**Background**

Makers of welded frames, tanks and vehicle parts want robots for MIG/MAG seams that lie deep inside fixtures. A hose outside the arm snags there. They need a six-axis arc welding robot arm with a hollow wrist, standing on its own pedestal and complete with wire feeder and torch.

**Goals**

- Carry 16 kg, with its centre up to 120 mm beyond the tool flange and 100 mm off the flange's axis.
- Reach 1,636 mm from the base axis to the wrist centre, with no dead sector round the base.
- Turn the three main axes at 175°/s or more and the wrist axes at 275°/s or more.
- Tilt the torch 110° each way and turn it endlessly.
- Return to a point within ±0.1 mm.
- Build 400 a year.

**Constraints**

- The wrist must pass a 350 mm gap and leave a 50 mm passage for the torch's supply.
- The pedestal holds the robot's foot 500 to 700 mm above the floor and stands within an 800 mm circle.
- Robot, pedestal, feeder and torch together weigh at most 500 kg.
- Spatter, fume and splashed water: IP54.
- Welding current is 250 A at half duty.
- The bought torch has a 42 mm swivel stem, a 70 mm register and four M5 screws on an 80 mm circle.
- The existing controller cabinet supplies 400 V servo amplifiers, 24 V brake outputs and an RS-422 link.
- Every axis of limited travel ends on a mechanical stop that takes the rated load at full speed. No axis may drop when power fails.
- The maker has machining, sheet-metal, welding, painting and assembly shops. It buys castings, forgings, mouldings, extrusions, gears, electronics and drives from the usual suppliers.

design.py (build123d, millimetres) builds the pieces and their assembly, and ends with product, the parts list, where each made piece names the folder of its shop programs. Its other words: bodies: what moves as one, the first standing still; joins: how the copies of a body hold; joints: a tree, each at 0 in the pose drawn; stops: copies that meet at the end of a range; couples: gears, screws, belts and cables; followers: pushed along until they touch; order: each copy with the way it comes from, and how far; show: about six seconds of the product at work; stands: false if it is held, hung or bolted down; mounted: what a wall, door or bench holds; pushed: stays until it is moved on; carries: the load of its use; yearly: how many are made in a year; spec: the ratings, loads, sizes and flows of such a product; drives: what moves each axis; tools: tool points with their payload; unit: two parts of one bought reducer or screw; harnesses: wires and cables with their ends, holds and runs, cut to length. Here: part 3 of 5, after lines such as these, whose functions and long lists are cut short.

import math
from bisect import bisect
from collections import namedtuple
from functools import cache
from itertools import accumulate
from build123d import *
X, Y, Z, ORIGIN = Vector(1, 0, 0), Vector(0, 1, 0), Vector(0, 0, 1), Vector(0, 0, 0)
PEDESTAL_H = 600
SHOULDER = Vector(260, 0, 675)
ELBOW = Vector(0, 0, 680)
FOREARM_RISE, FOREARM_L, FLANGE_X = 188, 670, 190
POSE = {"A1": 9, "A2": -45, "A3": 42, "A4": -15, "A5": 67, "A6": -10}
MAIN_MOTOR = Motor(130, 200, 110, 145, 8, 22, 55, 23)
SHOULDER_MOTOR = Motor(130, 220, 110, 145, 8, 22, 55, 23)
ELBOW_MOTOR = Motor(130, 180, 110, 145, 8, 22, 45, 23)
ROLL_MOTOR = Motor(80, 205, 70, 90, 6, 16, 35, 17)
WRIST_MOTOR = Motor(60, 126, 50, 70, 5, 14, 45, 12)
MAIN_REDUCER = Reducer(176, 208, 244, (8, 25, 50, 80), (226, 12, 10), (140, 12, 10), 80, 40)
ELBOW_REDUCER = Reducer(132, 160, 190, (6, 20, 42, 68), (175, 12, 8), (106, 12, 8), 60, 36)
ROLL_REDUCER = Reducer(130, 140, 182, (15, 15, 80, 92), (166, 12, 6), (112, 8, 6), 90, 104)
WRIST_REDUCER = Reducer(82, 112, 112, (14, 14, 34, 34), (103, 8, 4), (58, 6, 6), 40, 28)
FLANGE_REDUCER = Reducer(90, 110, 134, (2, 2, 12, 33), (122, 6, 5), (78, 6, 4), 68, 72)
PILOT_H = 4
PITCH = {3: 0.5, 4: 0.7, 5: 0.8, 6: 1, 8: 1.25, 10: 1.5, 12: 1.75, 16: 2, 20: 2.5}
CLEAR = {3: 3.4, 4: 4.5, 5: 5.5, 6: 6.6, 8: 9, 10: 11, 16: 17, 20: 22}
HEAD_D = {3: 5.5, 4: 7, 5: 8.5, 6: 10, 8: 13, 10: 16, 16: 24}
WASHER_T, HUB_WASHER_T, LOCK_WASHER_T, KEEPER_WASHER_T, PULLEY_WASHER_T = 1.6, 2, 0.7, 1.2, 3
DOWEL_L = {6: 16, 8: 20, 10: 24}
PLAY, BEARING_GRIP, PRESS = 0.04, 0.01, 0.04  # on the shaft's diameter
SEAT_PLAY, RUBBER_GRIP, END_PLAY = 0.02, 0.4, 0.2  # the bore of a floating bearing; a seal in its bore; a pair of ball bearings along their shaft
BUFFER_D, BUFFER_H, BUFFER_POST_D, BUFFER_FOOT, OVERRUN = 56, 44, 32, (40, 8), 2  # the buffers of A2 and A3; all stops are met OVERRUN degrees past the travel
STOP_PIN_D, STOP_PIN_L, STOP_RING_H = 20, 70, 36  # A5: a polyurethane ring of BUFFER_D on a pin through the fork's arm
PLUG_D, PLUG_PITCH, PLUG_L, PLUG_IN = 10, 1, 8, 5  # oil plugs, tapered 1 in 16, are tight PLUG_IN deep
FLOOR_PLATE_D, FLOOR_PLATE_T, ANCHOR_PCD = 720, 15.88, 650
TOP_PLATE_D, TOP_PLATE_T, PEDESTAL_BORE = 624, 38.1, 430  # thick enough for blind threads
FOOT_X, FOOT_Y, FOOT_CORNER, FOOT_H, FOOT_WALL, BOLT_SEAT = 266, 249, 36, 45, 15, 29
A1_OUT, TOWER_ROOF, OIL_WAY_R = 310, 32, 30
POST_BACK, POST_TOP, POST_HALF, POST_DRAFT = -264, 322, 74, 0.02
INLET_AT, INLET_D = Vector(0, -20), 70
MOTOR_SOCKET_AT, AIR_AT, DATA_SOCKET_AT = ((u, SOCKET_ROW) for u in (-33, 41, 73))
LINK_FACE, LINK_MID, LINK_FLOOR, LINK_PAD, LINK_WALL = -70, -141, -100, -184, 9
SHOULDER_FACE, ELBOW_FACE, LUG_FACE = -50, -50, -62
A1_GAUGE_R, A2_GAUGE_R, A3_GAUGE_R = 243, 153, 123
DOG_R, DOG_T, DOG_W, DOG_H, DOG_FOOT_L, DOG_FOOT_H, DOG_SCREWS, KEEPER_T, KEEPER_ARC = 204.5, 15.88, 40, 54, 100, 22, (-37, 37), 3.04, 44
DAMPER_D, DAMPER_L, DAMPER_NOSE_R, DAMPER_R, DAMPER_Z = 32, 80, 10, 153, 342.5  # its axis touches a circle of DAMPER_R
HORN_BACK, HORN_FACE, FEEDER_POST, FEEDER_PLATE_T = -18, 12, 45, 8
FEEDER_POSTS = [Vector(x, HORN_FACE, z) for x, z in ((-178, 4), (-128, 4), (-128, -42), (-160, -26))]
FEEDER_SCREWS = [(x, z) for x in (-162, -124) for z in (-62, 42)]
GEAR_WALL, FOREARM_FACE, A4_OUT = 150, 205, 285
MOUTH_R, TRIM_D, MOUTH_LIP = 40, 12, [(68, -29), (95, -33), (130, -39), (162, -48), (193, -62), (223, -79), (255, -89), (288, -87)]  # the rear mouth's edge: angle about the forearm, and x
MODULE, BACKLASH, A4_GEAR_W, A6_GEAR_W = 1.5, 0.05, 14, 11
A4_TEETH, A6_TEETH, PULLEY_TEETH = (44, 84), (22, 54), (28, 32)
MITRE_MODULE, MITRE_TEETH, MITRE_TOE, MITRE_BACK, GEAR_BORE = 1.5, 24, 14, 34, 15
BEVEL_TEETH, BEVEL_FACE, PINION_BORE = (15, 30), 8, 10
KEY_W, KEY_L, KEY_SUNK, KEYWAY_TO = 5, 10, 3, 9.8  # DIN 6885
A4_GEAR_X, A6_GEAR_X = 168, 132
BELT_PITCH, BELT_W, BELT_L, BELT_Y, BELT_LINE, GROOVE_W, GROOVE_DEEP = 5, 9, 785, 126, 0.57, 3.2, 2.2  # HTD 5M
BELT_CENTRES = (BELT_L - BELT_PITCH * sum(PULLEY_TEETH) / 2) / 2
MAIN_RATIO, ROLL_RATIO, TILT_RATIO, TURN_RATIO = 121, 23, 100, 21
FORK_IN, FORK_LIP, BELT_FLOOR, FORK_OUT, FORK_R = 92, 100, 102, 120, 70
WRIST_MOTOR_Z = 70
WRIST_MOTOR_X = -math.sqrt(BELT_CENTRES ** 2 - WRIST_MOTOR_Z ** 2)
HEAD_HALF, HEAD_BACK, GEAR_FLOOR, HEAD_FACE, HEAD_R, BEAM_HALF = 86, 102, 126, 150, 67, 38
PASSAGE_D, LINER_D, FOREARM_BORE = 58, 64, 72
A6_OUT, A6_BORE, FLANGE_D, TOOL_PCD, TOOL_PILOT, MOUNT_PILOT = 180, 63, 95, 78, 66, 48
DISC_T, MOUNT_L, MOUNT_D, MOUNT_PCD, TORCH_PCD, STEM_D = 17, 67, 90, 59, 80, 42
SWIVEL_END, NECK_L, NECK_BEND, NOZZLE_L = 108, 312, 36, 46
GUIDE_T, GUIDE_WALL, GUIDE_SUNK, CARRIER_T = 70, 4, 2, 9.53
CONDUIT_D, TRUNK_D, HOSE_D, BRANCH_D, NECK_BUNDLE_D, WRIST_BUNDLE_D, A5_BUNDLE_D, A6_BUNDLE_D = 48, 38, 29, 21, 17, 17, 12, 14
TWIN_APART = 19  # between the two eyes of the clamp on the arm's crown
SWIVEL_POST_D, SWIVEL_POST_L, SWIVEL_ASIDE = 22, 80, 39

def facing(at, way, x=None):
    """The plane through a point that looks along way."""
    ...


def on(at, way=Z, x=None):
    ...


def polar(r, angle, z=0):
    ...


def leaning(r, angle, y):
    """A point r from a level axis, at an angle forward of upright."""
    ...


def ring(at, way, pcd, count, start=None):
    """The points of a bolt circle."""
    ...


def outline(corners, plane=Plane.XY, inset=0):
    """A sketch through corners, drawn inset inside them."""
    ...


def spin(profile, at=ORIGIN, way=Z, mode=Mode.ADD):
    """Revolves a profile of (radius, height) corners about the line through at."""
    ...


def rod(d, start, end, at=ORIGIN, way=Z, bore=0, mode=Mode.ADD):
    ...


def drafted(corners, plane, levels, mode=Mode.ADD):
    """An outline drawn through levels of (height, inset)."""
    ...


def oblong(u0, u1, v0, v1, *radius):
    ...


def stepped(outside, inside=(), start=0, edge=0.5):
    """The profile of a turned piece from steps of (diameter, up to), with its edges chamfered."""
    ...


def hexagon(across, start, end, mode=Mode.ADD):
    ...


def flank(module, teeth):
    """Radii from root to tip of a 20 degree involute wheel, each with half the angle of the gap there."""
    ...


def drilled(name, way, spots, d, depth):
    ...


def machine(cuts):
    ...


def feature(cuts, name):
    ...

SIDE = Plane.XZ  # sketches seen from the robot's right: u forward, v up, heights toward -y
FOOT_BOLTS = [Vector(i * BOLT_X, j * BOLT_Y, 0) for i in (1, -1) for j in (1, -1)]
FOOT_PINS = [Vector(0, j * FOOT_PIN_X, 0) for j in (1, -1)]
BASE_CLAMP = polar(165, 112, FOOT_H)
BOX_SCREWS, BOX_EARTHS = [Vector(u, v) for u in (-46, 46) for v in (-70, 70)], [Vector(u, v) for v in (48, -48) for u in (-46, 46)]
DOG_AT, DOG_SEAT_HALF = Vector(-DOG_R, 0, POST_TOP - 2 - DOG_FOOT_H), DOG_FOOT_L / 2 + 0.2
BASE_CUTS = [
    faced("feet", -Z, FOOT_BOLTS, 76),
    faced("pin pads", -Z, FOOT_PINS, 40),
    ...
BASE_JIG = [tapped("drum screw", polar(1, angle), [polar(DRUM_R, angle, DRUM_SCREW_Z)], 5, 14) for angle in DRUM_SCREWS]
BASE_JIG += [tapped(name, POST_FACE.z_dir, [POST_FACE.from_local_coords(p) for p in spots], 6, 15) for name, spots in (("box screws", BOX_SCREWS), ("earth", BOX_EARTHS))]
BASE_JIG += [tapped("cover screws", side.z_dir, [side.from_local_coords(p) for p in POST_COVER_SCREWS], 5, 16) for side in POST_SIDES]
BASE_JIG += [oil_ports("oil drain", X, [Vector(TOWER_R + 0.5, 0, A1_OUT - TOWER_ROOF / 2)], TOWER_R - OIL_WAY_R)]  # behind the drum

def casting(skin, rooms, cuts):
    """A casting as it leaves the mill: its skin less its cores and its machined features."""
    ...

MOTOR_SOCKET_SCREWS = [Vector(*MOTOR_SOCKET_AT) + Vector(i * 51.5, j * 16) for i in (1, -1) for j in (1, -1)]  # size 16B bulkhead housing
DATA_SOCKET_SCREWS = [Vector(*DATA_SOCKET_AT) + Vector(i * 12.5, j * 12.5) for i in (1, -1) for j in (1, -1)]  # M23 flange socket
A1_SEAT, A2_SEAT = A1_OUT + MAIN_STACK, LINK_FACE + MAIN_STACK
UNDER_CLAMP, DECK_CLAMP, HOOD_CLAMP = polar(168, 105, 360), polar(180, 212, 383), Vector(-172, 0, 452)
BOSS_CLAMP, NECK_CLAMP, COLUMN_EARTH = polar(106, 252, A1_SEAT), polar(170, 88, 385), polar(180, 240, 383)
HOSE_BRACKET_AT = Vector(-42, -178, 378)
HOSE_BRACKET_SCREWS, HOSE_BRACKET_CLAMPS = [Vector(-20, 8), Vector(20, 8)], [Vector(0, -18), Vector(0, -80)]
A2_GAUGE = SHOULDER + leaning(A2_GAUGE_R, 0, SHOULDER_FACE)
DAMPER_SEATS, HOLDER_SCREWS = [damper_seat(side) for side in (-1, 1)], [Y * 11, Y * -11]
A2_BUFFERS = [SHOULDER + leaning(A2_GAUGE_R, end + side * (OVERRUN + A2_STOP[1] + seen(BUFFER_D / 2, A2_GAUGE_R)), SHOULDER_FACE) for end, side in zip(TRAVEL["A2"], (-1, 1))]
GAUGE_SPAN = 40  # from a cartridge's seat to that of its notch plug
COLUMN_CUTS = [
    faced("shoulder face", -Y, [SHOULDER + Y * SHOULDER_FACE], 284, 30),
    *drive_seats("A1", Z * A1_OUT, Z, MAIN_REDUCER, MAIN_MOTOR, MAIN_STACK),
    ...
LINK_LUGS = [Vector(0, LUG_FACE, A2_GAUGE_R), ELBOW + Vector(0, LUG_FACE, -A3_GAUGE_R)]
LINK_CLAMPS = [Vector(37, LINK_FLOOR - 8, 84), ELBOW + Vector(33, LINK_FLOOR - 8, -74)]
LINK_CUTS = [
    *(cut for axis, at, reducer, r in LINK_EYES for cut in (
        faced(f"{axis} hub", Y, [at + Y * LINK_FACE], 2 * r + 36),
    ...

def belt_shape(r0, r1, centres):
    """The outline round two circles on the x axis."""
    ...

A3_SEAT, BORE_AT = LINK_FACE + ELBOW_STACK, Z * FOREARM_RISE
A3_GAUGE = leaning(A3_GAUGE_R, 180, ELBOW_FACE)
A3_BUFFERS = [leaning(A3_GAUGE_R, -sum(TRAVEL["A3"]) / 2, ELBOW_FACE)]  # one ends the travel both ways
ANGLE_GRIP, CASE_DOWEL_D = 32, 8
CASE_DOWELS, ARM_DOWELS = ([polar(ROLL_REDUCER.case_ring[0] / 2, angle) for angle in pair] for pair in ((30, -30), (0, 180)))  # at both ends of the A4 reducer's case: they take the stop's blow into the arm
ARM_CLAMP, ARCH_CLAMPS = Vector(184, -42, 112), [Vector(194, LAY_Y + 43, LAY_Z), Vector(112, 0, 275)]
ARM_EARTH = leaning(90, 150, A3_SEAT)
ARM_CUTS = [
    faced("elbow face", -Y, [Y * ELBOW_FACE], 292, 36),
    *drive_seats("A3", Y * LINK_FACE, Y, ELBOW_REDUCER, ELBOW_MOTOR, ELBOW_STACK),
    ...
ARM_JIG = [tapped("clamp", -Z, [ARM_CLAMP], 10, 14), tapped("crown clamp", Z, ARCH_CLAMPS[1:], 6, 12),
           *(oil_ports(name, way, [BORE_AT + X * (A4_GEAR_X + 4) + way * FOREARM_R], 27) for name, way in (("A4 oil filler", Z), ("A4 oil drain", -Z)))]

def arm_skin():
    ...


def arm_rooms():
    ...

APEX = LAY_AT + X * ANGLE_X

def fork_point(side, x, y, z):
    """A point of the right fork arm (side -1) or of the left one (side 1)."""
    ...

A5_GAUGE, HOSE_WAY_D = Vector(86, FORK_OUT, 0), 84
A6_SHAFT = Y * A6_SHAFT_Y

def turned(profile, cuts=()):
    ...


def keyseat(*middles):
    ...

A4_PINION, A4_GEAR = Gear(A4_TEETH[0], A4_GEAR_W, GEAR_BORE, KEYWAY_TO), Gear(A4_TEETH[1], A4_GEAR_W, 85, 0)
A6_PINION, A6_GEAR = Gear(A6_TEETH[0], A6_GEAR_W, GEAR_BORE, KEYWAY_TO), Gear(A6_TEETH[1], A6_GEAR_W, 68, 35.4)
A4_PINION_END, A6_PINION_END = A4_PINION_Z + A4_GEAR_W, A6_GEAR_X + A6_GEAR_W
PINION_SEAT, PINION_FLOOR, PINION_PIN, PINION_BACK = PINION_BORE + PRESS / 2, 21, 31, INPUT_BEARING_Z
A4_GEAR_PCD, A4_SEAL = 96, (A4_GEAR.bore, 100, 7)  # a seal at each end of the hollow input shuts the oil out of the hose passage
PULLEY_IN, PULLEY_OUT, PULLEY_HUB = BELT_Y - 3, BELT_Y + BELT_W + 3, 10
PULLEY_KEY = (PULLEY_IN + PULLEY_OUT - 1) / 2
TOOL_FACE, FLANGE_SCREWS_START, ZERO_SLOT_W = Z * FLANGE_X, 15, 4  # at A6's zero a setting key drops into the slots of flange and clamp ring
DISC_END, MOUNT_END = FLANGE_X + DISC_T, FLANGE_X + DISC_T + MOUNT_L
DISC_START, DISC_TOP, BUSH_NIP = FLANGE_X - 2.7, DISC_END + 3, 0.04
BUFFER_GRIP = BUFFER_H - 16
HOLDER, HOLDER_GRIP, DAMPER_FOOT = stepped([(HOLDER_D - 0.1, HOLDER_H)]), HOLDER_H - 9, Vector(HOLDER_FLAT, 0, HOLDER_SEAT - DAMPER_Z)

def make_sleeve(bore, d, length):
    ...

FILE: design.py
def make_set_screw(d, length):
    with BuildPart() as part:
        spin(stepped([(d, 0)], start=-length, edge=0.4))
        hexagon(d / 2, -d / 2, 0, Mode.SUBTRACT)
    return part.part


def make_foot_bolt():
    with BuildPart() as part:
        hexagon(30, 0, 12.5)
        spin([(0, 0), (15, 0), (17.4, 1.8), (17.4, 10.7), (15, 12.5), (0, 12.5)], mode=Mode.INTERSECT)
        spin(stepped([(20, 1)], start=-55))
    return part.part


def make_nut(d, height):
    with BuildPart() as part:
        hexagon(HEAD_D[d], 0, height)
        rod(d, 0, height, mode=Mode.SUBTRACT)
    return part.part


def make_spacer(d, length, stud):
    with BuildPart() as part:
        hexagon(HEAD_D[d], 0, length)
        if stud:
            rod(d, -stud, 0)
        else:
            rod(d, 0, 2.5 * d, mode=Mode.SUBTRACT)
        rod(d, length - 2.5 * d, length, mode=Mode.SUBTRACT)
    return part.part


def make_pin(d, length):
    return turned(stepped([(d, length)]))


def make_flanged_bush(bush):
    return turned(stepped([(bush.d, 0), (bush.flange_d, bush.flange_t)], [(bush.bore, bush.flange_t)], start=BUSH_NIP - bush.length, edge=0.2))


def make_key():
    with BuildPart() as part:
        with BuildSketch(Plane.YZ.offset(GEAR_BORE / 2 - KEY_SUNK)):
            SlotOverall(KEY_L, KEY_W, rotation=90)
        extrude(amount=KEY_W)
    return part.part


def make_o_ring(bore, cord):
    with BuildPart() as part:
        Torus((bore + cord) / 2, cord / 2)
    return part.part


def make_shaft_seal(bore, d, width, grip=0):
    r, out = bore / 2, (d + grip) / 2
    return turned([(out, 0), (out, width), (r + 1, width), (r - 0.2, 1.5), (r + 0.8, 0.5), (r + 2, 0.5), (r + 2.4, width - 1.5), (out - 1.5, width - 1.5), (out - 1.5, 0)])


def make_oil_plug():
    out = PLUG_L - PLUG_IN
    with BuildPart() as part:
        spin([(0, -PLUG_IN), (PLUG_D / 2 - 0.5, -PLUG_IN), (PLUG_D / 2, 0.5 - PLUG_IN), (PLUG_D / 2, 0), ((PLUG_D + out / 16) / 2, out, 0.5), (0, out)])
        hexagon(5, out - 4, out, Mode.SUBTRACT)
    return part.part


def make_stop_sleeve():
    return turned(stepped([(BUFFER_D, STOP_RING_H)], [(STOP_PIN_D - 1, STOP_RING_H)], edge=1.5))


def make_buffer_sleeve():
    return turned(stepped([(BUFFER_D, BUFFER_H)], [(BUFFER_POST_D - 1, BUFFER_H)], start=BUFFER_FOOT[1], edge=1.5))


def make_crash_damper():
    """An aluminium tube that folds at an even force, between a foot with a stud and a round steel nose."""
    r, nose, neck = DAMPER_D / 2, DAMPER_NOSE_R, DAMPER_L - DAMPER_NOSE_R
    with BuildPart() as part:
        spin([(0, -10), (3.5, -10), (4, -9.5), (4, 0), (r, 0), (r, neck, 3), (0, neck)])
        with Locations(Z * neck):
            Sphere(nose)
    return part.part


def make_hose_grommet():
    r = (HOSE_WAY_D + RUBBER_GRIP) / 2
    return turned([(r - 4, -3, 2.5), (r + 4, -3), (r + 4, 0), (r, 0), (r, 20), (r - 4, 20, 2.5)])


def make_edge_trim():
    """It covers the cast lip of the arm housing's rear mouth, where the cables and the torch hose go in."""
    with BuildPart() as part:
        with BuildLine() as lip:
            Spline([facing(BORE_AT, X).from_local_coords(polar(MOUTH_R + 1, angle, x)) for angle, x in MOUTH_LIP])
        with BuildSketch(Plane(lip.line @ 0, z_dir=lip.line % 0)):
            Circle(TRIM_D / 2)
        sweep()
        add(casting(arm_skin(), arm_rooms()[1:], []), mode=Mode.SUBTRACT)
    return part.part


def make_gauge_cap():
    return turned(stepped([(17, 19)], [(12, 16), (0, 19)], start=7, edge=1))


def make_clamp(bore, reach, stud, stud_length, eyes=None):
    """A hinged hose clamp on a post; the hose runs along x. A twin clamp has eyes of (place, bore)."""
    r, half, eyes = bore / 2, 1.1 * stud, eyes or [(0, bore)]
    width = max(y for y, _ in eyes) + 0.4 * stud
    with BuildPart() as part:
        hexagon(1.7 * stud, 0, reach - r - 1)
        rod(stud, -stud_length, 0)
        for (y, d), side in zip(eyes, (1, -1)):
            spin([(d / 2, -half, 1.5), (r + stud / 2, -half), (r + stud / 2, half), (d / 2, half, 1.5)], Vector(0, y, reach), X)
            extrude(outline(oblong(-0.7 * half, 0.7 * half, -width, width, 2), Plane.XY.offset(reach + side * (r + 1))), side * stud)
    return part.part


def swivel_eye(reach, tilt, swing):
    return Pos(0, SWIVEL_ASIDE, reach) * Rot(0, 0, swing) * Rot(0, -tilt, 0)


def make_swivel_clamp(reach, tilt, swing):
    """A split conduit holder beside a hollow post, through which its screw goes."""
    r, eye = CONDUIT_D / 2, Plane(swivel_eye(reach, tilt, swing))
    with BuildPart() as part:
        rod(SWIVEL_POST_D - 0.5, 0, SWIVEL_POST_L, bore=CLEAR[10])
        rod(16, 7, SWIVEL_ASIDE - r - 0.5, Z * (SWIVEL_POST_L - 9), Y)
        spin([(r, -9, 2.5), (r + 4.5, -9), (r + 4.5, 9), (r, 9, 2.5)], eye.origin, eye.x_dir)
    return part.part


GLAND_T, EARTH_BAR_T, EARTH_BAR_H, EARTH_BAR_PITCH = 2, 2, 11, 9


def make_conduit_gland():
    """It stands on the box's floor, and reaches through the base frame's wall."""
    ears, r = [p - INLET_AT for p in BOX_EARTHS[2:]], INLET_D / 2 - 0.5
    with BuildPart() as part:
        extrude(outline([(ears[0].X - 9, -40, 8), (ears[1].X + 9, -40, 8), (ears[1].X + 9, -20, 8), (30, 40, 20), (-30, 40, 20), (ears[0].X - 9, -20, 8)]), GLAND_T)
        rod(2 * r - 2, 0, GLAND_T, mode=Mode.SUBTRACT)
        spin([(TRUNK_D / 2, -20, 3), (r, -20), (r, GLAND_T), (TRUNK_D / 2, GLAND_T, 3)])
        machine([drilled("screws", -Z, ears, CLEAR[6], GLAND_T)])
    return part.part


def make_earth_bar():  # its terminals' screws are left out
    half = BOX_EARTHS[1].X
    with BuildPart() as part:
        extrude(outline(oblong(-half - 7, half + 7, -7, 7, 3)), EARTH_BAR_T)
        extrude(outline(oblong(-3.5 * EARTH_BAR_PITCH, 3.5 * EARTH_BAR_PITCH, -4, 4)), EARTH_BAR_H)
        machine([drilled("screws", -Z, [X * half, X * -half], CLEAR[6], EARTH_BAR_T)])
    return part.part


def make_motor_socket():
    with BuildPart() as part:
        extrude(outline(oblong(-56.5, 56.5, -21.5, 21.5, 4)), 4)
        extrude(outline(oblong(-46.5, 46.5, -21.5, 21.5, 4)), 28)
        extrude(outline(oblong(-42, 42, -17, 17, 3)), -8)
        extrude(outline(oblong(-43, 43, -18, 18, 3), Plane.XY.offset(16)), 12, mode=Mode.SUBTRACT)
        machine([drilled("screws", Z, [p - Vector(*MOTOR_SOCKET_AT) + Z * 4 for p in MOTOR_SOCKET_SCREWS], CLEAR[3], 5)])
    return part.part


def make_data_socket():
    with BuildPart() as part:
        extrude(outline(oblong(-16, 16, -16, 16, 3)), 4)
        spin(stepped([(20, 0), (23, 24)], [(0, 10), (19, 24)], start=-8))
        machine([drilled("screws", Z, [p - Vector(*DATA_SOCKET_AT) + Z * 4 for p in DATA_SOCKET_SCREWS], CLEAR[3], 5)])
    return part.part


def make_air_coupling():
    with BuildPart() as part:
        spin(stepped([(10, 0), (16, 22)], start=-16))
        hexagon(17, 0, 7)
        rod(7, -16, 22, mode=Mode.SUBTRACT)
    return part.part


def pulley_d(teeth):
    return round(BELT_PITCH * teeth / math.pi - 2 * BELT_LINE, 2)


def make_pulley(teeth, bore, hub):
    """A flanged, keyed HTD pulley; z is the distance from the wrist's middle."""
    d = pulley_d(teeth)
    with BuildPart() as part:
        spin(stepped([(d + 6, BELT_Y - 1), (d, PULLEY_OUT - 2), (d + 6, PULLEY_OUT)], [(bore, PULLEY_OUT)], start=PULLEY_IN))
        if hub:
            rod(30, PULLEY_IN - hub, PULLEY_IN + 1, bore=bore)
        with BuildSketch(Plane.XY.offset(BELT_Y - 1)):
            with PolarLocations((d + GROOVE_W) / 2 - GROOVE_DEEP + 1, teeth):
                SlotCenterToCenter(2, GROOVE_W)
        extrude(amount=BELT_W + 2, mode=Mode.SUBTRACT)
        extrude(outline(oblong(0, bore / 2 + 2.3, -KEY_W / 2, KEY_W / 2)), PULLEY_OUT, mode=Mode.SUBTRACT)
    return part.part


def make_belt():  # drawn without its teeth
    small, large = (pulley_d(teeth) / 2 for teeth in PULLEY_TEETH)
    with BuildPart() as part:
        extrude(belt_shape(large + 1.7, small + 1.7, BELT_CENTRES), BELT_W, dir=Z)
        extrude(belt_shape(large, small, BELT_CENTRES), BELT_W, dir=Z, mode=Mode.SUBTRACT)
    return part.part


def bevel(module, teeth, mate, hub):
    """A bevel gear with its apex at the origin; hub: its corners from behind the teeth round to their toe."""  # its spiral teeth are drawn straight
    r, height, cone = module * teeth / 2, module * mate / 2, math.atan2(teeth, mate)
    sin, cos, toe = math.sin(cone), math.cos(cone), 1 - BEVEL_FACE / math.hypot(r, height)
    heel = lambda over, f=1: (f * (r + over * cos), f * (height - over * sin))
    spin([heel(-1.6 * module, toe), heel(module, toe), heel(module), heel(-2.5 * module), *hub])
    gap = [polar(q * cos, side * half / cos, heel(q - r / cos)[1]) for side in (1, -1) for q, half in flank(module, teeth / cos)[::side]]
    tooth_gap = Solid.make_loft([Wire.make_polygon([p * f for p in gap]) for f in (toe - 0.02, 1.02)], True)
    add([tooth_gap.rotate(Axis.Z, 360 * (k + 0.25) / teeth) for k in range(teeth)], mode=Mode.SUBTRACT)


def make_keyed_bevel(module, teeth, mate):
    with BuildPart() as part:
        bevel(module, teeth, mate, [(14, 24), (14, MITRE_BACK), (GEAR_BORE / 2, MITRE_BACK), (GEAR_BORE / 2, MITRE_TOE), (11, MITRE_TOE)])
        extrude(outline(oblong(0, KEYWAY_TO, -KEY_W / 2, KEY_W / 2)), MITRE_BACK, mode=Mode.SUBTRACT)
    return part.part


def make_bevel_pinion():
    with BuildPart() as part:
        bevel(MODULE, *BEVEL_TEETH, [(12, 27), (12, PINION_BACK), (PINION_BORE / 2, PINION_BACK), (PINION_BORE / 2, PINION_FLOOR), (0, PINION_FLOOR), (0, 16)])
        rod(3, -13, 13, Z * PINION_PIN, X, mode=Mode.SUBTRACT)
    return part.part


# ================================================================ servo motors: the seat is at z = 0, the shaft points to -z
def motor_rooms(motor):
    """Diameter, start and end of: front bearing, magnets, brake, rear bearing, resolver."""
    s, length, width = motor.square, motor.length, round(0.6 * motor.shaft)
    return [(2.2 * motor.shaft, 2, 2 + width), (0.52 * s, 6 + width, 0.58 * length), (0.76 * s, 0.6 * length, 0.77 * length),
            (2.2 * motor.shaft, 0.79 * length, 0.79 * length + width), (0.44 * s, 0.88 * length, 0.96 * length)]


def motor_sockets(motor):
    """The mouths of the power and resolver sockets, which look toward the seat."""
    return [Vector(motor.square / 2 + motor.socket / 2 + 5, side * (motor.socket / 2 + 5), motor.length - 1.9 * motor.socket) for side in (1, -1)]

def make_motor_stator(motor):
    s, length, r = motor.square / 2, motor.length, motor.pilot / 2 - PLAY / 2
    eight = [(i * a, j * b, 3) for i, j, way in ((1, 1, 1), (-1, 1, -1), (-1, -1, 1), (1, -1, -1)) for a, b in ((s, 0.39 * s), (0.39 * s, s))[::way]]
    with BuildPart() as part:
        extrude(outline(oblong(-s, s, -s, s, 0.3 * s)), motor.screw + 4)
        for start, end, inset in ((0, 0.2, 0), (0.2, 0.58, 1.5), (0.58, 0.78, 0), (0.78, 0.79, 1)):
            extrude(outline(eight, Plane.XY.offset(start * length), inset), (end - start) * length)
        drafted(eight, Plane.XY, [(0.79 * length, 0), (length - 2, 0), (length, 1.8)])
        spin(stepped([(0.5 * s, length + 0.15 * s)], start=length - 2, edge=1))
        for screw in ring(Z * length, Z, 1.6 * s, 4):
            spin(stepped([(motor.screw, 2)], [(0, 0.5), (motor.screw / 2, 2)], start=-1, edge=0.4), screw)
        spin([(0, -6), (r - 0.5, -6), (r, -5.5), (r, -4.4), (r - 1.6, -4.4), (r - 1.6, -1.6), (r, -1.6), (r, 0), (0, 0)])
        for mouth in motor_sockets(motor):
            spin([(0, 0), (motor.socket / 2, 0), (motor.socket / 2, 1.7 * motor.socket, 4), (0, 1.7 * motor.socket)], mouth)
            rod(motor.socket - 2, -motor.socket / 2 - 12, 0, mouth + Z * motor.socket, X)
        rod(motor.shaft + 1, -6, 0.97 * length, mode=Mode.SUBTRACT)
        for d, start, end in motor_rooms(motor):
            rod(d, start, end, mode=Mode.SUBTRACT)
        machine([drilled("screws", -Z, ring(ORIGIN, Z, motor.pcd, 4), motor.screw if motor is WRIST_MOTOR else CLEAR[motor.screw], motor.screw + 4)])
    return part.part


def make_motor_rotor(motor):
    (d, start, end), r = motor_rooms(motor)[1], motor.shaft / 2
    with BuildPart() as part:
        spin(stepped([(motor.shaft - 0.01, -6.5), (motor.shaft - 0.06, start + 0.3), (d - 1, end - 0.3), (motor.shaft - 0.06, 0.96 * motor.length)], start=-motor.reach))
        if motor.square > 100:
            extrude(outline(oblong(0, r + 2.5, -3, 3), Plane.XY.offset(3 - motor.reach)), 28)
        elif motor is WRIST_MOTOR:
            rod(motor.shaft + 4, FORK_IN + PULLEY_HUB - PULLEY_IN, -6.5)
            extrude(outline(oblong(0, r + 2, -KEY_W / 2, KEY_W / 2), Plane.XY.offset(2 - motor.reach)), 20)
            rod(5, -motor.reach, 12 - motor.reach, mode=Mode.SUBTRACT)
        else:
            extrude(outline(oblong(0, r + 2, -KEY_W / 2, KEY_W / 2), Plane.XY.offset(6 - motor.reach)), 20)
    return part.part


def motor_insert(motor, room):
    d, start, end = motor_rooms(motor)[room]
    return make_sleeve(motor.shaft + (room in (2, 4)), d, end - start)


def make_motor_bearing(motor):
    return motor_insert(motor, 0)


def make_motor_brake(motor):
    return motor_insert(motor, 2)


def make_motor_resolver(motor):
    return motor_insert(motor, 4)


# ================================================================ reducers: the output face is at z = 0, the input comes from +z
def reducer_rooms(size):
    """The outside diameter and width of the main bearings, where each starts, and where the lip seal starts."""
    start, end = size.steps[0], size.steps[2] if size is ROLL_REDUCER else size.steps[3]
    width = round((end - start) / 5)
    return size.out_d + min(2 * width, 20), width, (start + 7, end - width - 2), start


def make_reducer_case(size):
    start, under, over, end = size.steps
    (pcd, count, screw), (bearing_d, width, bearings, seal) = size.case_ring, reducer_rooms(size)
    with BuildPart() as part:
        spin(stepped([(size.spigot - PLAY, end)], start=start))
        spin(stepped([(size.flange_d - PLAY, over)], start=under))
        if end > over:
            rod(size.spigot + 1, over + 4, over + 8, bore=size.spigot - 4.8, mode=Mode.SUBTRACT)
        rod(size.out_d + 2, start, end, mode=Mode.SUBTRACT)
        rod(size.out_d + 10, seal, seal + 5, mode=Mode.SUBTRACT)
        rod(size.out_d + 5, bearings[0], bearings[1], mode=Mode.SUBTRACT)
        for z in bearings:
            rod(bearing_d, z, z + width, mode=Mode.SUBTRACT)
        machine([drilled("screws", Z, ring(Z * over, Z, pcd, count), CLEAR[screw], over - under)])
        if size is ROLL_REDUCER:
            machine([drilled("dowels", way, [p + Z * z for p in spots], CASE_DOWEL_D, 13) for way, z, spots in ((-Z, under, CASE_DOWELS), (Z, over, ARM_DOWELS))])
        if size is WRIST_REDUCER:
            machine([drilled("counterbores", Z, ring(Z * over, Z, pcd, count), 7.5, 4)])
    return part.part


def make_reducer_bearing(size):
    return make_sleeve(size.out_d + 0.06, *reducer_rooms(size)[:2])


def make_reducer_seal(size):
    return make_shaft_seal(size.out_d, size.out_d + 10, 5)


def output_screws(size):
    return ring(ORIGIN, Z, *size.out_ring[:2], -FLANGE_SCREWS_START if size is FLANGE_REDUCER else None)


FACE_RING, LINER_SEAL_Z = (158, 3), 12  # the O-ring round A1's through screws; where the hollow reducers' inner seals start


def make_reducer_output(size, bolted_from=None):
    """The carrier with its cycloidal discs; bolted_from: where the heads of through screws bear."""
    (pcd, count, screw), (_, width, bearings, _) = size.out_ring, reducer_rooms(size)
    end = bearings[1] + width + 2
    with BuildPart() as part:
        spin(stepped([(size.pilot - PLAY, 0), (size.out_d, bearings[0] + width + 0.05), (size.out_d + 4, bearings[1] - 0.05), (size.out_d, end)], start=-PILOT_H))
        rod(size.input_d + 0.06, 20, end, mode=Mode.SUBTRACT)
        rod(size.input_d + 4.2, 24, 29, mode=Mode.SUBTRACT)
        if size is ROLL_REDUCER:
            rod(FOREARM_BORE + 5.2, -PILOT_H, end, mode=Mode.SUBTRACT)
            rod(A4_SEAL[0] + 2, LINER_SEAL_Z - 2, end, mode=Mode.SUBTRACT)
            rod(A4_SEAL[1], LINER_SEAL_Z, end, mode=Mode.SUBTRACT)
        if size is FLANGE_REDUCER:
            rod(A6_BORE, -PILOT_H, end, mode=Mode.SUBTRACT)
            rod(size.input_d, LINER_SEAL_Z, LINER_SEAL_Z + 5, mode=Mode.SUBTRACT)
        if size is MAIN_REDUCER and bolted_from:
            bore, cord = FACE_RING
            rod(bore + 2 * cord + 2, 0, 0.8 * cord, bore=bore, mode=Mode.SUBTRACT)
            machine([drilled("oil ways", Z, ring(Z * end, Z, 2 * OIL_WAY_R, 2, 0), 8, end + PILOT_H)])
        if bolted_from:
            machine([drilled("screws", Z, ring(Z * end, Z, pcd, count), CLEAR[screw], end), drilled("counterbores", Z, ring(Z * end, Z, pcd, count), HEAD_D[screw] + 1, end - bolted_from)])
        else:
            machine([drilled("threads", -Z, output_screws(size), screw, 2 * screw + 2), drilled("dowel", -Z, [X * (pcd / 2)], max(screw, 5), screw + 3)])
    return part.part


def make_reducer_input(size, motor=None, stack=None):
    steps = [(size.input_d, 24.05), (size.input_d + 4, 28.95)]
    with BuildPart() as part:
        if motor:
            spin(stepped(steps + [(size.input_d, stack - 8)], [(0, stack - motor.reach - 1), (motor.shaft, stack - 8)], start=21))
            extrude(outline(oblong(0, motor.shaft / 2 + 2.8, -3, 3), Plane.XY.offset(stack - motor.reach)), motor.reach, mode=Mode.SUBTRACT)
        elif size is ROLL_REDUCER:
            shoulder, end = A4_OUT - A4_GEAR_X - A4_GEAR_W, A4_OUT - GEAR_WALL
            spin(stepped([(A4_SEAL[0], 21), *steps, (size.input_d, shoulder), (A4_GEAR.bore - 0.02, end)], [(FOREARM_BORE + 7, end)], start=LINER_SEAL_Z - 1))
            machine([drilled("threads", Z, ring(Z * shoulder, Z, A4_GEAR_PCD, 6), 4, 10)])
        elif size is FLANGE_REDUCER:
            shoulder, end = A6_OUT - A6_PINION_END, A6_OUT - A6_GEAR_X
            spin(stepped(steps + [(size.input_d, shoulder), (A6_GEAR.bore + PRESS, end)], [(A6_BORE, end)], start=21))
            extrude(outline(oblong(A6_GEAR.bore / 2 - 1, A6_GEAR.keyway - 0.2, -KEY_W / 2, KEY_W / 2), Plane.XY.offset(shoulder)), KEY_L)
        else:
            end = PULLEY_OUT - 1 - HEAD_HALF
            spin(stepped(steps + [(size.input_d, PULLEY_IN - HEAD_HALF), (GEAR_BORE - BEARING_GRIP, end)], start=21))
            machine([keyseat(PULLEY_KEY - HEAD_HALF), drilled("thread", Z, [Z * end], 5, 12)])
    return part.part


# ================================================================ welding equipment
FEEDER_Y = HORN_FACE + FEEDER_POST + FEEDER_PLATE_T
FEEDER_IN, FEEDER_OUT, FEEDER_OUT_WAY = Vector(-188, FEEDER_Y + 40, -40), Vector(-134, FEEDER_Y + 24, 76), Vector(0.2, -0.3, 0.93).normalized()
FEEDER_AIR = Vector(-112, FEEDER_Y + 30, -72)
NECK_END = Vector(MOUNT_END + NECK_L, 0, 0)
NOZZLE_WAY = leaning(1, 90 + NECK_BEND, 0)


def make_wire_feeder():
    with BuildPart() as part:
        extrude(outline(oblong(-172, -86, -72, 52, 12), SIDE.offset(-FEEDER_Y)), -112)
        extrude(outline([(-168, -66, 8), (-88, -66, 8), (-88, 128, 3), (-168, 46, 20)], SIDE.offset(-FEEDER_Y - 100)), -18)
        spin(stepped([(40, 0)], start=-18, edge=2), FEEDER_IN, -X)
        spin(stepped([(40, 0)], start=-36, edge=2), FEEDER_OUT, FEEDER_OUT_WAY)
        for x, z in ((-150, -10), (-106, -10)):
            spin(stepped([(14, 124)], start=116, edge=1), Vector(x, FEEDER_Y, z), Y)
        machine([drilled("threads", -Y, [Vector(x, FEEDER_Y, z) for x, z in FEEDER_SCREWS], 6, 12),
                 drilled("recesses", -Y, [Vector(p.X, FEEDER_Y, p.Z) for p in FEEDER_POSTS], 22, 10)])
    return part.part


def make_torch_swivel():
    with BuildPart() as part:
        spin(stepped([(STEM_D - 0.05, 180)], [(0, 150), (30.06, 160), (34.1, 166), (30.06, 180)], start=SWIVEL_END), way=X)
    return part.part


def make_torch_collar():
    with BuildPart() as part:
        spin(stepped([(30, 160.05), (34, 165.95), (30, 180.1), (STEM_D - 2, MOUNT_END - 4), (70 - PLAY, MOUNT_END), (MOUNT_D + 2, MOUNT_END + 12)], start=150.1), way=X)
        machine([drilled("screws", X, ring(X * (MOUNT_END + 12), X, TORCH_PCD, 4), CLEAR[5], 12)])
    return part.part


def make_torch_body():
    with BuildPart() as part:
        spin([(0, MOUNT_END + 12), (34, MOUNT_END + 12), (34, 340, 6), (26, 352), (22, 440, 6), (0, 440)], way=X)
        extrude(outline([(338, 36, 8), (426, 32, 10), (432, -4, 6), (396, -16, 6), (440, -78, 6), (436, -98, 6), (378, -98, 6), (378, -56, 6), (338, -24, 8)], SIDE.offset(-27)), 54)
    return part.part


def make_torch_drive():
    with BuildPart() as part:
        spin(stepped([(30, 312), (42, 378)], start=298, edge=2), Z * -78, X)
    return part.part


def make_torch_neck():
    with BuildPart() as part:
        with BuildLine():
            FilletPolyline(X * 460, NECK_END, NECK_END + NOZZLE_WAY * 22, radius=50)
        with BuildSketch(Plane.YZ.offset(460)):
            Circle(8)
        sweep()
        spin(stepped([(30, 468)], start=440, edge=3), way=X)
    return part.part


def make_gas_nozzle():
    return turned([(0, 0), (10, 0), (10, 24), (7.5, NOZZLE_L), (6.3, NOZZLE_L), (8, 16), (3, 16), (2, NOZZLE_L - 2), (0, NOZZLE_L - 2)])


# ================================================================ where each copy sits, in the order of assembly
FRAME = {"base": Pos(0, 0, PEDESTAL_H)}
FRAME["column"] = FRAME["base"] * Rot(0, 0, POSE["A1"])
FRAME["link"] = FRAME["column"] * Pos(SHOULDER) * Rot(0, POSE["A2"], 0)
FRAME["arm"] = FRAME["link"] * Pos(ELBOW) * Rot(0, POSE["A3"], 0)
FRAME["wrist"] = FRAME["arm"] * Pos(FOREARM_L, 0, FOREARM_RISE) * Rot(POSE["A4"], 0, 0)
FRAME["head"] = FRAME["wrist"] * Rot(0, POSE["A5"], 0)
FRAME["flange"] = FRAME["head"] * Rot(POSE["A6"], 0, 0)
AXES = {"A1": ("base", "column", Z), "A2": ("column", "link", Y), "A3": ("link", "arm", Y), "A4": ("arm", "wrist", X), "A5": ("wrist", "head", Y), "A6": ("head", "flange", X)}
# what spins inside a link: the link, a point and the direction of its axis
SHAFTS = {"A1 rotor": ("column", ORIGIN, Z), "A2 rotor": ("column", SHOULDER, Y), "A3 rotor": ("arm", ORIGIN, Y),
          "A4 input": ("arm", BORE_AT, X), "A4 layshaft": ("arm", APEX, X), "A4 rotor": ("arm", APEX, Z),
          "A5 input": ("wrist", ORIGIN, Y), "A5 rotor": ("wrist", fork_point(-1, WRIST_MOTOR_X, 0, WRIST_MOTOR_Z), Y),
          "A6 gear": ("head", ORIGIN, X), "A6 shaft": ("head", A6_SHAFT, X), "A6 input": ("head", ORIGIN, Y),
          "A6 rotor": ("wrist", fork_point(1, WRIST_MOTOR_X, 0, WRIST_MOTOR_Z), Y)}
FRAME.update({shaft: FRAME[link] for shaft, (link, _, _) in SHAFTS.items()})
FRAME["stop ring"] = FRAME["column"]
# Screws are class 10.9 and, like the studs, go in with threadlocker; washers under them are hardened.
# A1 to A4 and A6 run in oil, each with a filler and a drain plug; the flange housing is laid on flange sealant. A5's reducer is greased for life.
ORANGE, BLUE, BLACK, MOTOR_GREY = "#f07814 paint", "#17709e paint", "#111216 paint", "#2c2d30 paint"
PIECES, PLACES, BODIES, JOINS = {}, {}, {body: [] for body in FRAME}, []


def point(body, at):
    return [round(v, 4) for v in (FRAME[body] * Pos(Vector(at))).position]


def heading(body, way):
    return [round(v, 7) for v in (FRAME[body] * Pos(Vector(way))).position - FRAME[body].position]


def enter(name, body, places, about):
    """Lists copies of a piece on a body, and gives their names."""
    PIECES.setdefault(name, about)
    before = len(PLACES.setdefault(name, []))
    PLACES[name] += [FRAME[body] * place for place in (places if isinstance(places, list) else [places])]
    names = [f"{name}-{k + 1}" for k in range(before, len(PLACES[name]))]
    BODIES[body] += names
    return names


def thread(male, d, start, end, pitch=None):
    return {"male": male, "d": d, "pitch": pitch or PITCH[d], "from": list(start), "to": list(end)}


def made(name, body, places, material, finish, cuts=(), threads=(), **more):
    threads = [*threads, *(thread(False, c.d, p, p - c.way * c.depth) for c in cuts if c.kind == "tap" and ("gauge" in c.name or "notch" in c.name) for p in c.spots)]
    return enter(name, body, places, {"folder": name.lower().replace(" ", "_"), "material": material, "finish": finish, **({"threads": threads} if threads else {}), **more})


def bought(name, body, places, what, grams=None, finish="steel", material="steel", **more):
    return enter(name, body, places, {"bought": what, **({"grams": grams, "finish": finish, "material": material} if grams else {}), **more})


def join(kind, first, *others):
    JOINS.extend([first[0], other[0], kind] for other in others)
    return first


def put(body, way, travel, copies):
    return [{"put": copies, "from": heading(body, way), "travel": travel}]


def aside(name, body, way, travel, steps):
    """A group that is built on the bench, then fitted."""
    return [{"group": name, "steps": steps}] + put(body, way, travel, ["@" + name])


def first(copies):
    return [{"put": copies}]


def screws(body, spots, way, d, length, grip=0, kind="Screw"):
    """Screws whose heads bear grip above the spots."""
    standard = {"Screw": "ISO4762", "Button screw": "ISO7380", "Set screw": "ISO4026"}[kind]
    return put(body, way, length + (14 if kind == "Set screw" else 2), bought(f"{kind} M{d}x{length}", body, [on(p + way * grip, way) for p in spots], f"{standard} M{d}x{length}"))


def singly(steps, further=0):
    """Fasteners that are brought in one by one."""
    return [{**step, "put": [copy], "travel": step["travel"] + further} for step in steps for copy in step["put"]]


def screwed(body, cuts, name, length, grip, kind="Screw"):
    cut = feature(cuts, name)
    return screws(body, cut.spots, cut.way, cut.d, length, grip, kind)


def washers(body, spots, way, d, grip=0):
    return put(body, way, 10, bought(f"Washer M{d}", body, [on(p + way * grip, way) for p in spots], f"ISO7089 M{d}"))


def end_washers(name, body, spots, way, d, thick, length):
    """Wide washers under button screws, which keep a bearing in or a pulley on."""
    steps = put(body, way, 30, bought(name, body, [on(p, way) for p in spots], f"large washer 5.3 x {d} x {thick}", d * thick / 10))
    return steps + screws(body, spots, way, 5, length, thick, "Button screw")


def earthing(body, at, way, length):
    """A screw of its own for the protective conductor, on a lock washer."""
    return put(body, way, 10, bought("Earth lock washer", body, on(at, way), "serrated lock washer DIN 6798 A 6.4", 0.4)) + screws(body, [at], way, 6, length, LOCK_WASHER_T)


def ring_end(steps, body, at, way, out):  # the lug's thickness under the head is not drawn
    return {"on": steps[-1]["put"][0], "by": "ring M6", "at": point(body, at + way * LOCK_WASHER_T), "out": heading(body, out), "row": heading(body, way)}


def earth_screw(body, at, way, length, out):
    ORDER.extend(earthing(body, at, way, length))
    return ring_end(ORDER, body, at, way, out)


def spacers(body, spots, way, d, length, stud):
    threads = [thread(True, d, ORIGIN, Z * -stud), thread(False, d, Z * length, Z * (length - 2.5 * d))]
    return put(body, way, stud + 2, bought(f"Spacer M{d}x{length}", body, [on(p, way) for p in spots], f"hexagon spacer M{d} x {length}, stud {stud}", round(d * d * length / 55), "zinc steel", threads=threads))


def o_ring(body, place, seat, cord):
    size = f"{round(seat - 1.6 * cord)}x{cord}"
    return [{"put": bought(f"O ring {size}", body, place, f"ORING {size}"), "in_place": "opened"}]  # a closed ring, stretched over its spigot


def distance_rings(body, spots, way, bore, d, length):
    return put(body, way, length + 20, bought(f"Distance ring {d}x{length}", body, [on(p, way) for p in spots], f"steel spacer {d} x {bore} x {length}", round((d * d - bore * bore) * length / 162, 1)))


def circlip(body, place, way, name="Circlip", size=f"471 {GEAR_BORE} x 1", grams=0.7, travel=8):
    return put(body, way, travel, bought(name, body, place, f"circlip DIN {size}", grams, "blackened steel", "spring steel", flexible=True))  # drawn without its eyes


def bearing(code, size, inner, outer, place, grams=None, kind=""):
    """The inner and the outer ring."""
    what = f"deep groove ball bearing {size[0]} x {size[1]} x {size[2]}, {code}-{kind}" if grams else f"BEARING {code}"
    return [bought(f"{code.capitalize()} {side} ring", body, place, what, grams and grams / 2) for side, body in (("inner", inner), ("outer", outer))]


def key(body, place):
    return put(body, Plane(place).x_dir, 8, bought("Key", body, place, f"parallel key DIN 6885 A {KEY_W} x {KEY_W} x {KEY_L}", 2))


def bevel_gear(name, body, place, shaft):
    module, teeth, grams = {"Mitre gear": (MITRE_MODULE, MITRE_TEETH, 90), "Bevel pinion": (MODULE, BEVEL_TEETH[0], 45), "Bevel wheel": (MODULE, BEVEL_TEETH[1], 110)}[name]
    return join("press", bought(name, body, place, f"case-hardened, ground spiral bevel gear, module {module}, {teeth} teeth", grams), shaft)


def pin(body, at, way, d, length, into):
    """A dowel, with its middle at a spot."""
    return put(body, way, length + 2, join("press", bought(f"Pin {d}x{length}", body, on(at - way * (length / 2), way), f"ISO2338 {d}x{length}"), [into]))


def dowelled(body, cuts, name, into):
    cut = feature(cuts, name)
    return pin(body, cut.spots[0], cut.way, cut.d, DOWEL_L[cut.d], into)


def shaft_seal(name, body, place, size, grams, into):
    return join("press", bought(name, body, place, f"shaft seal {size} FKM", grams, "black rubber", "rubber FKM"), [into])


def clamp(name, body, at, way, along, exit_way=None):
    bore, reach, stud, stud_length = CLAMPS[name]
    along = Vector(along).normalized()
    copy = bought(name, body, on(at, way, along), f"hinged hose clamp {bore} on a steel post with an M{stud} stud, {reach} high", stud * reach // 5, "#222222 plastic", "PA6", threads=[thread(True, stud, ORIGIN, Z * -stud_length)])
    ORDER.extend([{"put": copy, "path": [heading(body, way * 10), heading(body, exit_way * 120)]}] if exit_way else put(body, way, 50 if stud > 6 else 10, copy))
    return {"by": copy[0], "at": point(body, at + way * reach), "along": heading(body, along)}


def swivel_clamp(name, at):
    """It is set into the link's pocket without turning, and screwed down through its post."""
    place = on(at, -Y, Z)
    copy = bought(name, "link", place, f"split ball-joint holder in which a {CONDUIT_D} conduit turns, on a hollow steel post", 240, "#222222 plastic", "steel")
    ORDER.extend(put("link", -Y, 90, copy) + screws("link", [at], -Y, 10, 100, SWIVEL_POST_L))
    eye = Plane(place * swivel_eye(*SWIVEL_CLAMPS[name]))
    return {"by": copy[0], "at": point("link", eye.origin), "along": heading("link", eye.x_dir)}


def buffers(body, spots, way, length):
    """End stops of A2 and A3: a thick polyurethane ring on a steel post."""
    places = [on(p, way) for p in spots]
    posts = made("Buffer post", body, places, "steel C45", "blackened steel")
    rings = bought("Stop sleeve M16", body, places, f"polyurethane spring {BUFFER_D} x {BUFFER_POST_D - 1}, 90 Shore A", 70, "black rubber", "rubber PU")
    JOINS.extend([sleeve, post, "press"] for sleeve, post in zip(rings, posts))
    return put(body, way, 50, posts) + screws(body, spots, way, 16, length, BUFFER_GRIP) + put(body, way, 50, rings)


def oil_plugs(body, cuts, *names):
    return [step for cut in cuts if cut.name in names for step in
            put(body, cut.way, 14, bought("Oil plug", body, [on(p, cut.way) for p in cut.spots], "magnetic taper plug DIN 906 M10 x 1", 4, "zinc steel",
                                          threads=[thread(True, PLUG_D, ORIGIN, Z * -PLUG_IN, PLUG_PITCH)]))]


def gauge(name, body, at, way):
    """The clip under the cartridge keeps the pin in against its spring."""
    seat = on(at, way)
    bench = first(made("Gauge cartridge", body, seat, "stainless steel 303", "stainless steel", threads=[thread(True, 10, Z * -3, Z * -28), thread(True, 12, Z * 8, Z * 16)]))
    bench += put(body, way, 16, made("Gauge spring", body, seat * Pos(0, 0, 2), "spring steel", "steel"))
    bench += put(body, way, 48, made("Gauge pin", body, seat, "stainless steel 304", "stainless steel"))
    bench += put(body, -way, 5, join("clamp", bought("Gauge clip", body, seat * Pos(0, 0, -28.6), "grip ring, a spring clip for a plain 4 mm shaft", 0.1), bench[-1]["put"]))
    return aside(name, body, way, 34, bench) + put(body, way, 12, bought("Gauge cap", body, seat, "threaded protective cap M12", 2, "#b9b4ac plastic", "PA6", threads=[thread(False, 12, Z * 7, Z * 16)]))


def notch(body, at, way, radial):
    return put(body, way, 10, made("Notch plug", body, on(at, way, radial), "stainless steel 303", "stainless steel", threads=[thread(True, 6, Z * -2, Z * -8)]))


CLAMPS = {"Conduit clamp": (TRUNK_D, 40, 10, 12), "Tall conduit clamp": (TRUNK_D, 58, 10, 12), "Bracket clamp": (CONDUIT_D, 40, 8, 8), "Arm clamp": (CONDUIT_D, 58, 10, 12),
          "Hose clamp": (HOSE_D, 33, 8, 8), "Tall hose clamp": (HOSE_D, 85, 8, 9), "Neck clamp": (NECK_BUNDLE_D, 24, 6, 8), "Bundle clamp": (WRIST_BUNDLE_D, 24, 6, 8),
          "Branch clamp": (BRANCH_D, 26, 6, 8), "Cable clamp": (A5_BUNDLE_D, 56, 6, 8), "Wide cable clamp": (A6_BUNDLE_D, 56, 6, 8), "Twin clamp": (A6_BUNDLE_D, 24, 6, 8)}
SWIVEL_CLAMPS = {"Lower swivel clamp": (80, -67, 40), "Upper swivel clamp": (72, 55, 0)}
MOTORS = {"Main": (MAIN_MOTOR, "2 kW 9.5 Nm 5 A, to 4500 rpm", 10000), "Shoulder": (SHOULDER_MOTOR, "2.5 kW 12 Nm 6.3 A, to 4500 rpm", 11500),
          "Elbow": (ELBOW_MOTOR, "1.2 kW 5.7 Nm 3.2 A, to 4500 rpm", 7000),
          "Roll": (ROLL_MOTOR, "0.75 kW 2.4 Nm 2 A, to 6000 rpm", 3600), "Wrist": (WRIST_MOTOR, "0.4 kW 1.3 Nm 1.2 A, to 6000 rpm", 1600)}
REDUCERS = {"A1": (MAIN_REDUCER, f"cycloidal reducer {MAIN_RATIO}:1, 1080 Nm, through-bolted", 17400), "A2": (MAIN_REDUCER, f"cycloidal reducer {MAIN_RATIO}:1, 1080 Nm", 17400),
            "A3": (ELBOW_REDUCER, f"cycloidal reducer {MAIN_RATIO}:1, 410 Nm", 9300), "A4": (ROLL_REDUCER, f"hollow-shaft cycloidal reducer {ROLL_RATIO}:1, 200 Nm", 8200),
            "A5": (WRIST_REDUCER, f"flat cycloidal reducer {TILT_RATIO}:1, 96 Nm", 1700), "A6": (FLANGE_REDUCER, f"hollow-shaft cycloidal reducer {TURN_RATIO}:1, 50 Nm, with preloaded output bearings", 1900)}


def servo(kind, body, rotor_body, seat):
    """A motor's copies: stator, rotor, bearings, brake, resolver."""
    motor, rating, grams = MOTORS[kind]
    what, rooms = f"AC servo motor 400 V {rating}, {motor.square} flange, with shaft seal, 24 V brake and resolver", motor_rooms(motor)
    tapped_flange = {"threads": [thread(False, 5, p, p + Z * 9) for p in ring(ORIGIN, Z, motor.pcd, 4)]} if motor is WRIST_MOTOR else {}
    tapped_shaft = {"threads": [thread(False, 5, Z * -motor.reach, Z * (12 - motor.reach))]} if motor is WRIST_MOTOR else {}
    return (bought(f"{kind} motor stator", body, seat, what, 0.62 * grams, MOTOR_GREY, **tapped_flange)
            + bought(f"{kind} motor rotor", rotor_body, seat, what, 0.22 * grams, **tapped_shaft)
            + bought(f"{kind} motor bearing", body, [seat * Pos(0, 0, rooms[k][1]) for k in (0, 3)], what, 0.01 * grams)
            + bought(f"{kind} motor brake", body, seat * Pos(0, 0, rooms[2][1]), what, 0.12 * grams, "blackened steel")
            + bought(f"{kind} motor resolver", body, seat * Pos(0, 0, rooms[4][1]), what, 0.02 * grams, "copper"))


def reducer(axis, case, output, input_body, place, output_place=None, clocked=0):
    """A reducer's copies: case, output, input, main bearings, lip seal."""
    size, what, grams = REDUCERS[axis]
    screw, (_, _, bearings, seal) = size.out_ring[2], reducer_rooms(size)
    out_threads = [thread(False, screw, p, p + Z * (2 * screw + 2)) for p in output_screws(size) if axis not in ("A1", "A5")]
    in_threads = [thread(False, 4, p, p - Z * 10) for p in ring(Z * (A4_OUT - A4_GEAR_X - A4_GEAR_W), Z, A4_GEAR_PCD, 6) if axis == "A4"]
    in_threads += [thread(False, 5, Z * (PULLEY_OUT - 1 - HEAD_HALF), Z * (PULLEY_OUT - 13 - HEAD_HALF))] * (axis == "A5")
    return (bought(f"{axis} reducer case", case, place, what, 0.37 * grams, "steel" if axis in ("A1", "A5") else ORANGE)
            + bought(f"{axis} reducer output", output, output_place or place, what, 0.52 * grams, "blackened steel", threads=out_threads)
            + bought(f"{axis} reducer input", input_body, place * Rot(0, 0, clocked), what, 0.065 * grams, threads=in_threads)
            + bought(f"{axis} reducer bearing", case, [place * Pos(0, 0, z) for z in bearings], what, 0.02 * grams)
            + bought(f"{axis} reducer seal", case, place * on(Z * (seal + 5), -Z), what, 0.005 * grams, "black rubber", "rubber FKM"))


def main_motor(kind, axis, body, cuts, at, way, sockets):
    seat = on(at, way, sockets)
    return (aside(f"{axis} motor", body, way, 70, first(servo(kind, body, f"{axis} rotor", seat)) + o_ring(body, seat * Pos(0, 0, -3), MAIN_MOTOR.pilot, 2))
            + screwed(body, cuts, f"{axis} motor screws", 25, 12))


HERE, HOLDS, EARTHS = Location(), {}, {}

# ---------------------------------------------------------------- pedestal (fillet welds), base frame and A1
ORDER = first(made("Floor plate", "base", Pos(0, 0, -PEDESTAL_H), "mild steel S235", BLACK))
ORDER += put("base", Z, 20, join("weld", made("Pedestal tube", "base", Pos(0, 0, FLOOR_PLATE_T - PEDESTAL_H) * Rot(0, 0, 180), "mild steel S235", BLUE), ["Floor plate-1"], ["Top plate-1"]))
ORDER += put("base", Z, 20, made("Top plate", "base", Pos(0, 0, -TOP_PLATE_T), "mild steel S235", "#6f655c paint"))
ORDER += put("base", Z, 20, bought("Pin 12x30", "base", [Pos(p - Z * 16) for p in FOOT_PINS], "ISO2338 12x30"))
join("press", ["Top plate-1"], ["Pin 12x30-1"], ["Pin 12x30-2"])
ORDER += put("base", Z, 30, made("Base frame", "base", HERE, "cast iron", ORANGE, BASE_CUTS))
ORDER += washers("base", FOOT_BOLTS, Z, 20, BOLT_SEAT)
ORDER += put("base", Z, 60, bought("Foot bolt", "base", [Pos(p + Z * (BOLT_SEAT + 3)) for p in FOOT_BOLTS], "ISO4017 M20x55"))
ORDER += notch("base", Vector(-A1_GAUGE_R, 0, POST_TOP), Z, X)
ORDER += put("base", Z, 40, made("Stop dog", "base", on(DOG_AT - X * (DOG_T / 2), X), "structural steel S355", "zinc steel")) + screwed("base", BASE_CUTS, "dog screws", 35, DOG_FOOT_H)
HOLDS["base"] = clamp("Conduit clamp", "base", BASE_CLAMP, Z, Z.cross(BASE_CLAMP))
ORDER += aside("A1 reducer", "base", Z, 20, first(reducer("A1", "column", "base", "A1 rotor", Pos(0, 0, A1_OUT), clocked=180))
               + o_ring("column", Pos(0, 0, A1_OUT + MAIN_REDUCER.steps[2] + 6), MAIN_REDUCER.spigot, 3)
               + put("base", -Z, 10, bought("O ring 158x3", "base", Pos(0, 0, A1_OUT + 0.4 * FACE_RING[1]), "ORING 158x3")))
ORDER += screwed("base", BASE_CUTS, "reducer screws", 80, 62) + oil_plugs("base", BASE_JIG, "oil drain")
A1_FLANGE, A1_SCREWS = A1_OUT + MAIN_REDUCER.steps[1], feature(COLUMN_CUTS, "A1 case screws").spots
ORDER += put("column", Z, 70, made("Stop ring", "stop ring", Pos(0, 0, A1_FLANGE), "structural steel S355", "zinc steel"))
BENCH = first(made("Rotating column", "column", HERE, "cast iron", ORANGE, COLUMN_CUTS))
for side, seat in zip(("right", "left"), DAMPER_SEATS):
    damper = bought("Crash damper", "column", seat.location * on(DAMPER_FOOT, X), f"single-use crash damper {DAMPER_D} x {DAMPER_L}, 1400 J, 28 kN over 50 mm, stud M8", 110, "aluminium", "aluminium",
                    threads=[thread(True, 8, ORIGIN, Z * -10)])
    BENCH += aside(f"{side} damper", "column", -Z, 60, first(made("Damper holder", "column", seat.location, "steel C45", "blackened steel")) + put("column", seat.x_dir, 14, damper))
ORDER += aside("column", "column", Z, 90, BENCH + screwed("column", COLUMN_CUTS, "damper screws", 40, HOLDER_GRIP))
ORDER += singly(screws("column", A1_SCREWS[2::4] + A1_SCREWS[3::4], -Z, 10, 40, 25), 30)
for angle in (30, 150, 270):
    ORDER += [{"put": made("Ring keeper", "column", Pos(0, 0, A1_FLANGE - KEEPER_T) * Rot(0, 0, angle - KEEPER_ARC / 2), "mild steel S235", "zinc steel"),
               "path": [heading("column", Z * -60), heading("column", polar(200, angle - 30))]}]
ORDER += singly(screws("column", A1_SCREWS[::4] + A1_SCREWS[1::4], -Z, 10, 45, 25 + KEEPER_T), 30)
ORDER += oil_plugs("column", COLUMN_CUTS, "A1 oil plugs", "A2 oil plugs")
ORDER += main_motor("Main", "A1", "column", COLUMN_CUTS, Z * A1_SEAT, Z, -X)
ORDER += gauge("A1 gauge", "column", Vector(-A1_GAUGE_R, 0, POST_TOP + GAUGE_SPAN), Z)
HOLDS["under"] = clamp("Tall conduit clamp", "column", UNDER_CLAMP, -Z, polar(1, 203))
HOLDS["deck"] = clamp("Conduit clamp", "column", DECK_CLAMP, Z, (0.5, -1, 0))
HOLDS["boss"] = clamp("Branch clamp", "column", BOSS_CLAMP, Z, (-0.65, 0.75, 0))
HOLDS["neck"] = clamp("Neck clamp", "column", NECK_CLAMP, Z, X)
EARTHS["column earth"] = earth_screw("column", COLUMN_EARTH, Z, 12, (-1, -0.1, 0))
EARTHS["onward earth"] = ring_end(ORDER, "column", COLUMN_EARTH + Z, Z, (-0.5, -1, 0))
ORDER += put("column", Z, 30, made("Hose bracket", "column", Pos(HOSE_BRACKET_AT), "mild steel S235", BLACK))
ORDER += screwed("column", COLUMN_CUTS, "bracket screws", 20, CARRIER_T)
HOLDS["bracket"] = clamp("Bracket clamp", "column", HOSE_BRACKET_AT + HOSE_BRACKET_CLAMPS[0] + Z * CARRIER_T, Z, (1, -0.5, 0))

# ---------------------------------------------------------------- A2 and the link arm
A2_PLACE = on(SHOULDER + Y * LINK_FACE, Y)
ORDER += aside("A2 reducer", "column", -Y, 130, first(reducer("A2", "column", "link", "A2 rotor", A2_PLACE, on(Y * LINK_FACE, Y), 90))
               + o_ring("column", A2_PLACE * Pos(0, 0, MAIN_REDUCER.steps[2] + 6), MAIN_REDUCER.spigot, 3))
ORDER += screwed("column", COLUMN_CUTS, "A2 case screws", 40, 25)
ORDER += main_motor("Shoulder", "A2", "column", COLUMN_CUTS, SHOULDER + Y * A2_SEAT, Y, -Z)
ORDER += buffers("column", A2_BUFFERS, -Y, 50) + gauge("A2 gauge", "column", A2_GAUGE + Y * (LUG_FACE + GAUGE_SPAN - SHOULDER_FACE), Y)
ORDER += aside("link arm", "link", -Y, 40, first(made("Link arm", "link", HERE, "aluminium A356", ORANGE, LINK_CUTS)) + notch("link", LINK_LUGS[0], Y, Z) + notch("link", LINK_LUGS[1], Y, Z)
               + dowelled("link", LINK_CUTS, "A2 dowel", "Link arm-1") + dowelled("link", LINK_CUTS, "A3 dowel", "Link arm-1")
               + screwed("link", LINK_CUTS, "blank screws", 10, 0, "Button screw"))
HUB_T, A2_SCREWS, A3_SCREWS = LINK_FACE - LINK_FLOOR, feature(LINK_CUTS, "A2 screws").spots, feature(LINK_CUTS, "A3 screws").spots
ORDER += washers("link", A2_SCREWS, -Y, 10, HUB_T) + screws("link", A2_SCREWS, -Y, 10, 50, HUB_T + HUB_WASHER_T)

# ---------------------------------------------------------------- A3 and the arm housing
A3_PLACE = on(Y * LINK_FACE, Y)
BENCH = first(made("Arm housing", "arm", HERE, "aluminium A356", ORANGE, ARM_CUTS))
BENCH += aside("A3 reducer", "arm", -Y, 90, first(reducer("A3", "arm", "link", "A3 rotor", A3_PLACE, Pos(ELBOW) * A3_PLACE, 90))
               + o_ring("arm", A3_PLACE * Pos(0, 0, ELBOW_REDUCER.steps[2] + 6), ELBOW_REDUCER.spigot, 3))
BENCH += screwed("arm", ARM_CUTS, "A3 case screws", 40, 22) + buffers("arm", A3_BUFFERS, -Y, 60) + gauge("A3 gauge", "arm", A3_GAUGE + Y * (LUG_FACE + GAUGE_SPAN - ELBOW_FACE), Y)
ORDER += aside("arm housing", "arm", Y, 40, BENCH)
ORDER += washers("link", A3_SCREWS, -Y, 8, HUB_T) + screws("link", A3_SCREWS, -Y, 8, 45, HUB_T + WASHER_T)

ORDER += oil_plugs("arm", ARM_CUTS + ARM_JIG, "A3 oil plugs", "A4 oil filler", "A4 oil drain") + main_motor("Elbow", "A3", "arm", ARM_CUTS, Y * A3_SEAT, Y, -Z)
HOLDS["lower eye"] = swivel_clamp("Lower swivel clamp", LINK_CLAMPS[0])
HOLDS["upper eye"] = swivel_clamp("Upper swivel clamp", LINK_CLAMPS[1])
HOLDS["arm"] = clamp("Arm clamp", "arm", ARM_CLAMP, -Z, (-0.25, 1, 0))
EARTHS["arm earth"] = earth_screw("arm", ARM_EARTH, Y, 10, (0.8, 0, -1))
EARTHS["forearm earth"] = ring_end(ORDER, "arm", ARM_EARTH + Y, Y, (1, 0, 0))
HOLDS["arch"] = clamp("Bundle clamp", "arm", ARCH_CLAMPS[0], Y, (0.2, 0, 1))
CROWN_WAY, TWIN_EYES = Vector(-1, 0.35, 0).normalized(), [(TWIN_APART / 2, A5_BUNDLE_D), (-TWIN_APART / 2, A6_BUNDLE_D)]
CROWN = clamp("Twin clamp", "arm", ARCH_CLAMPS[1], Z, CROWN_WAY)
for axis, (y, _) in zip(("A5", "A6"), TWIN_EYES):
    HOLDS[f"{axis} crown"] = {**CROWN, "at": point("arm", ARCH_CLAMPS[1] + Z * CLAMPS["Twin clamp"][1] + Z.cross(CROWN_WAY) * y)}
ORDER += put("arm", -X, 30, join("glue", bought("Edge trim", "arm", HERE, f"round edge trim {TRIM_D}, by the metre", 20, "black rubber", "rubber EPDM"), ["Arm housing-1"]))
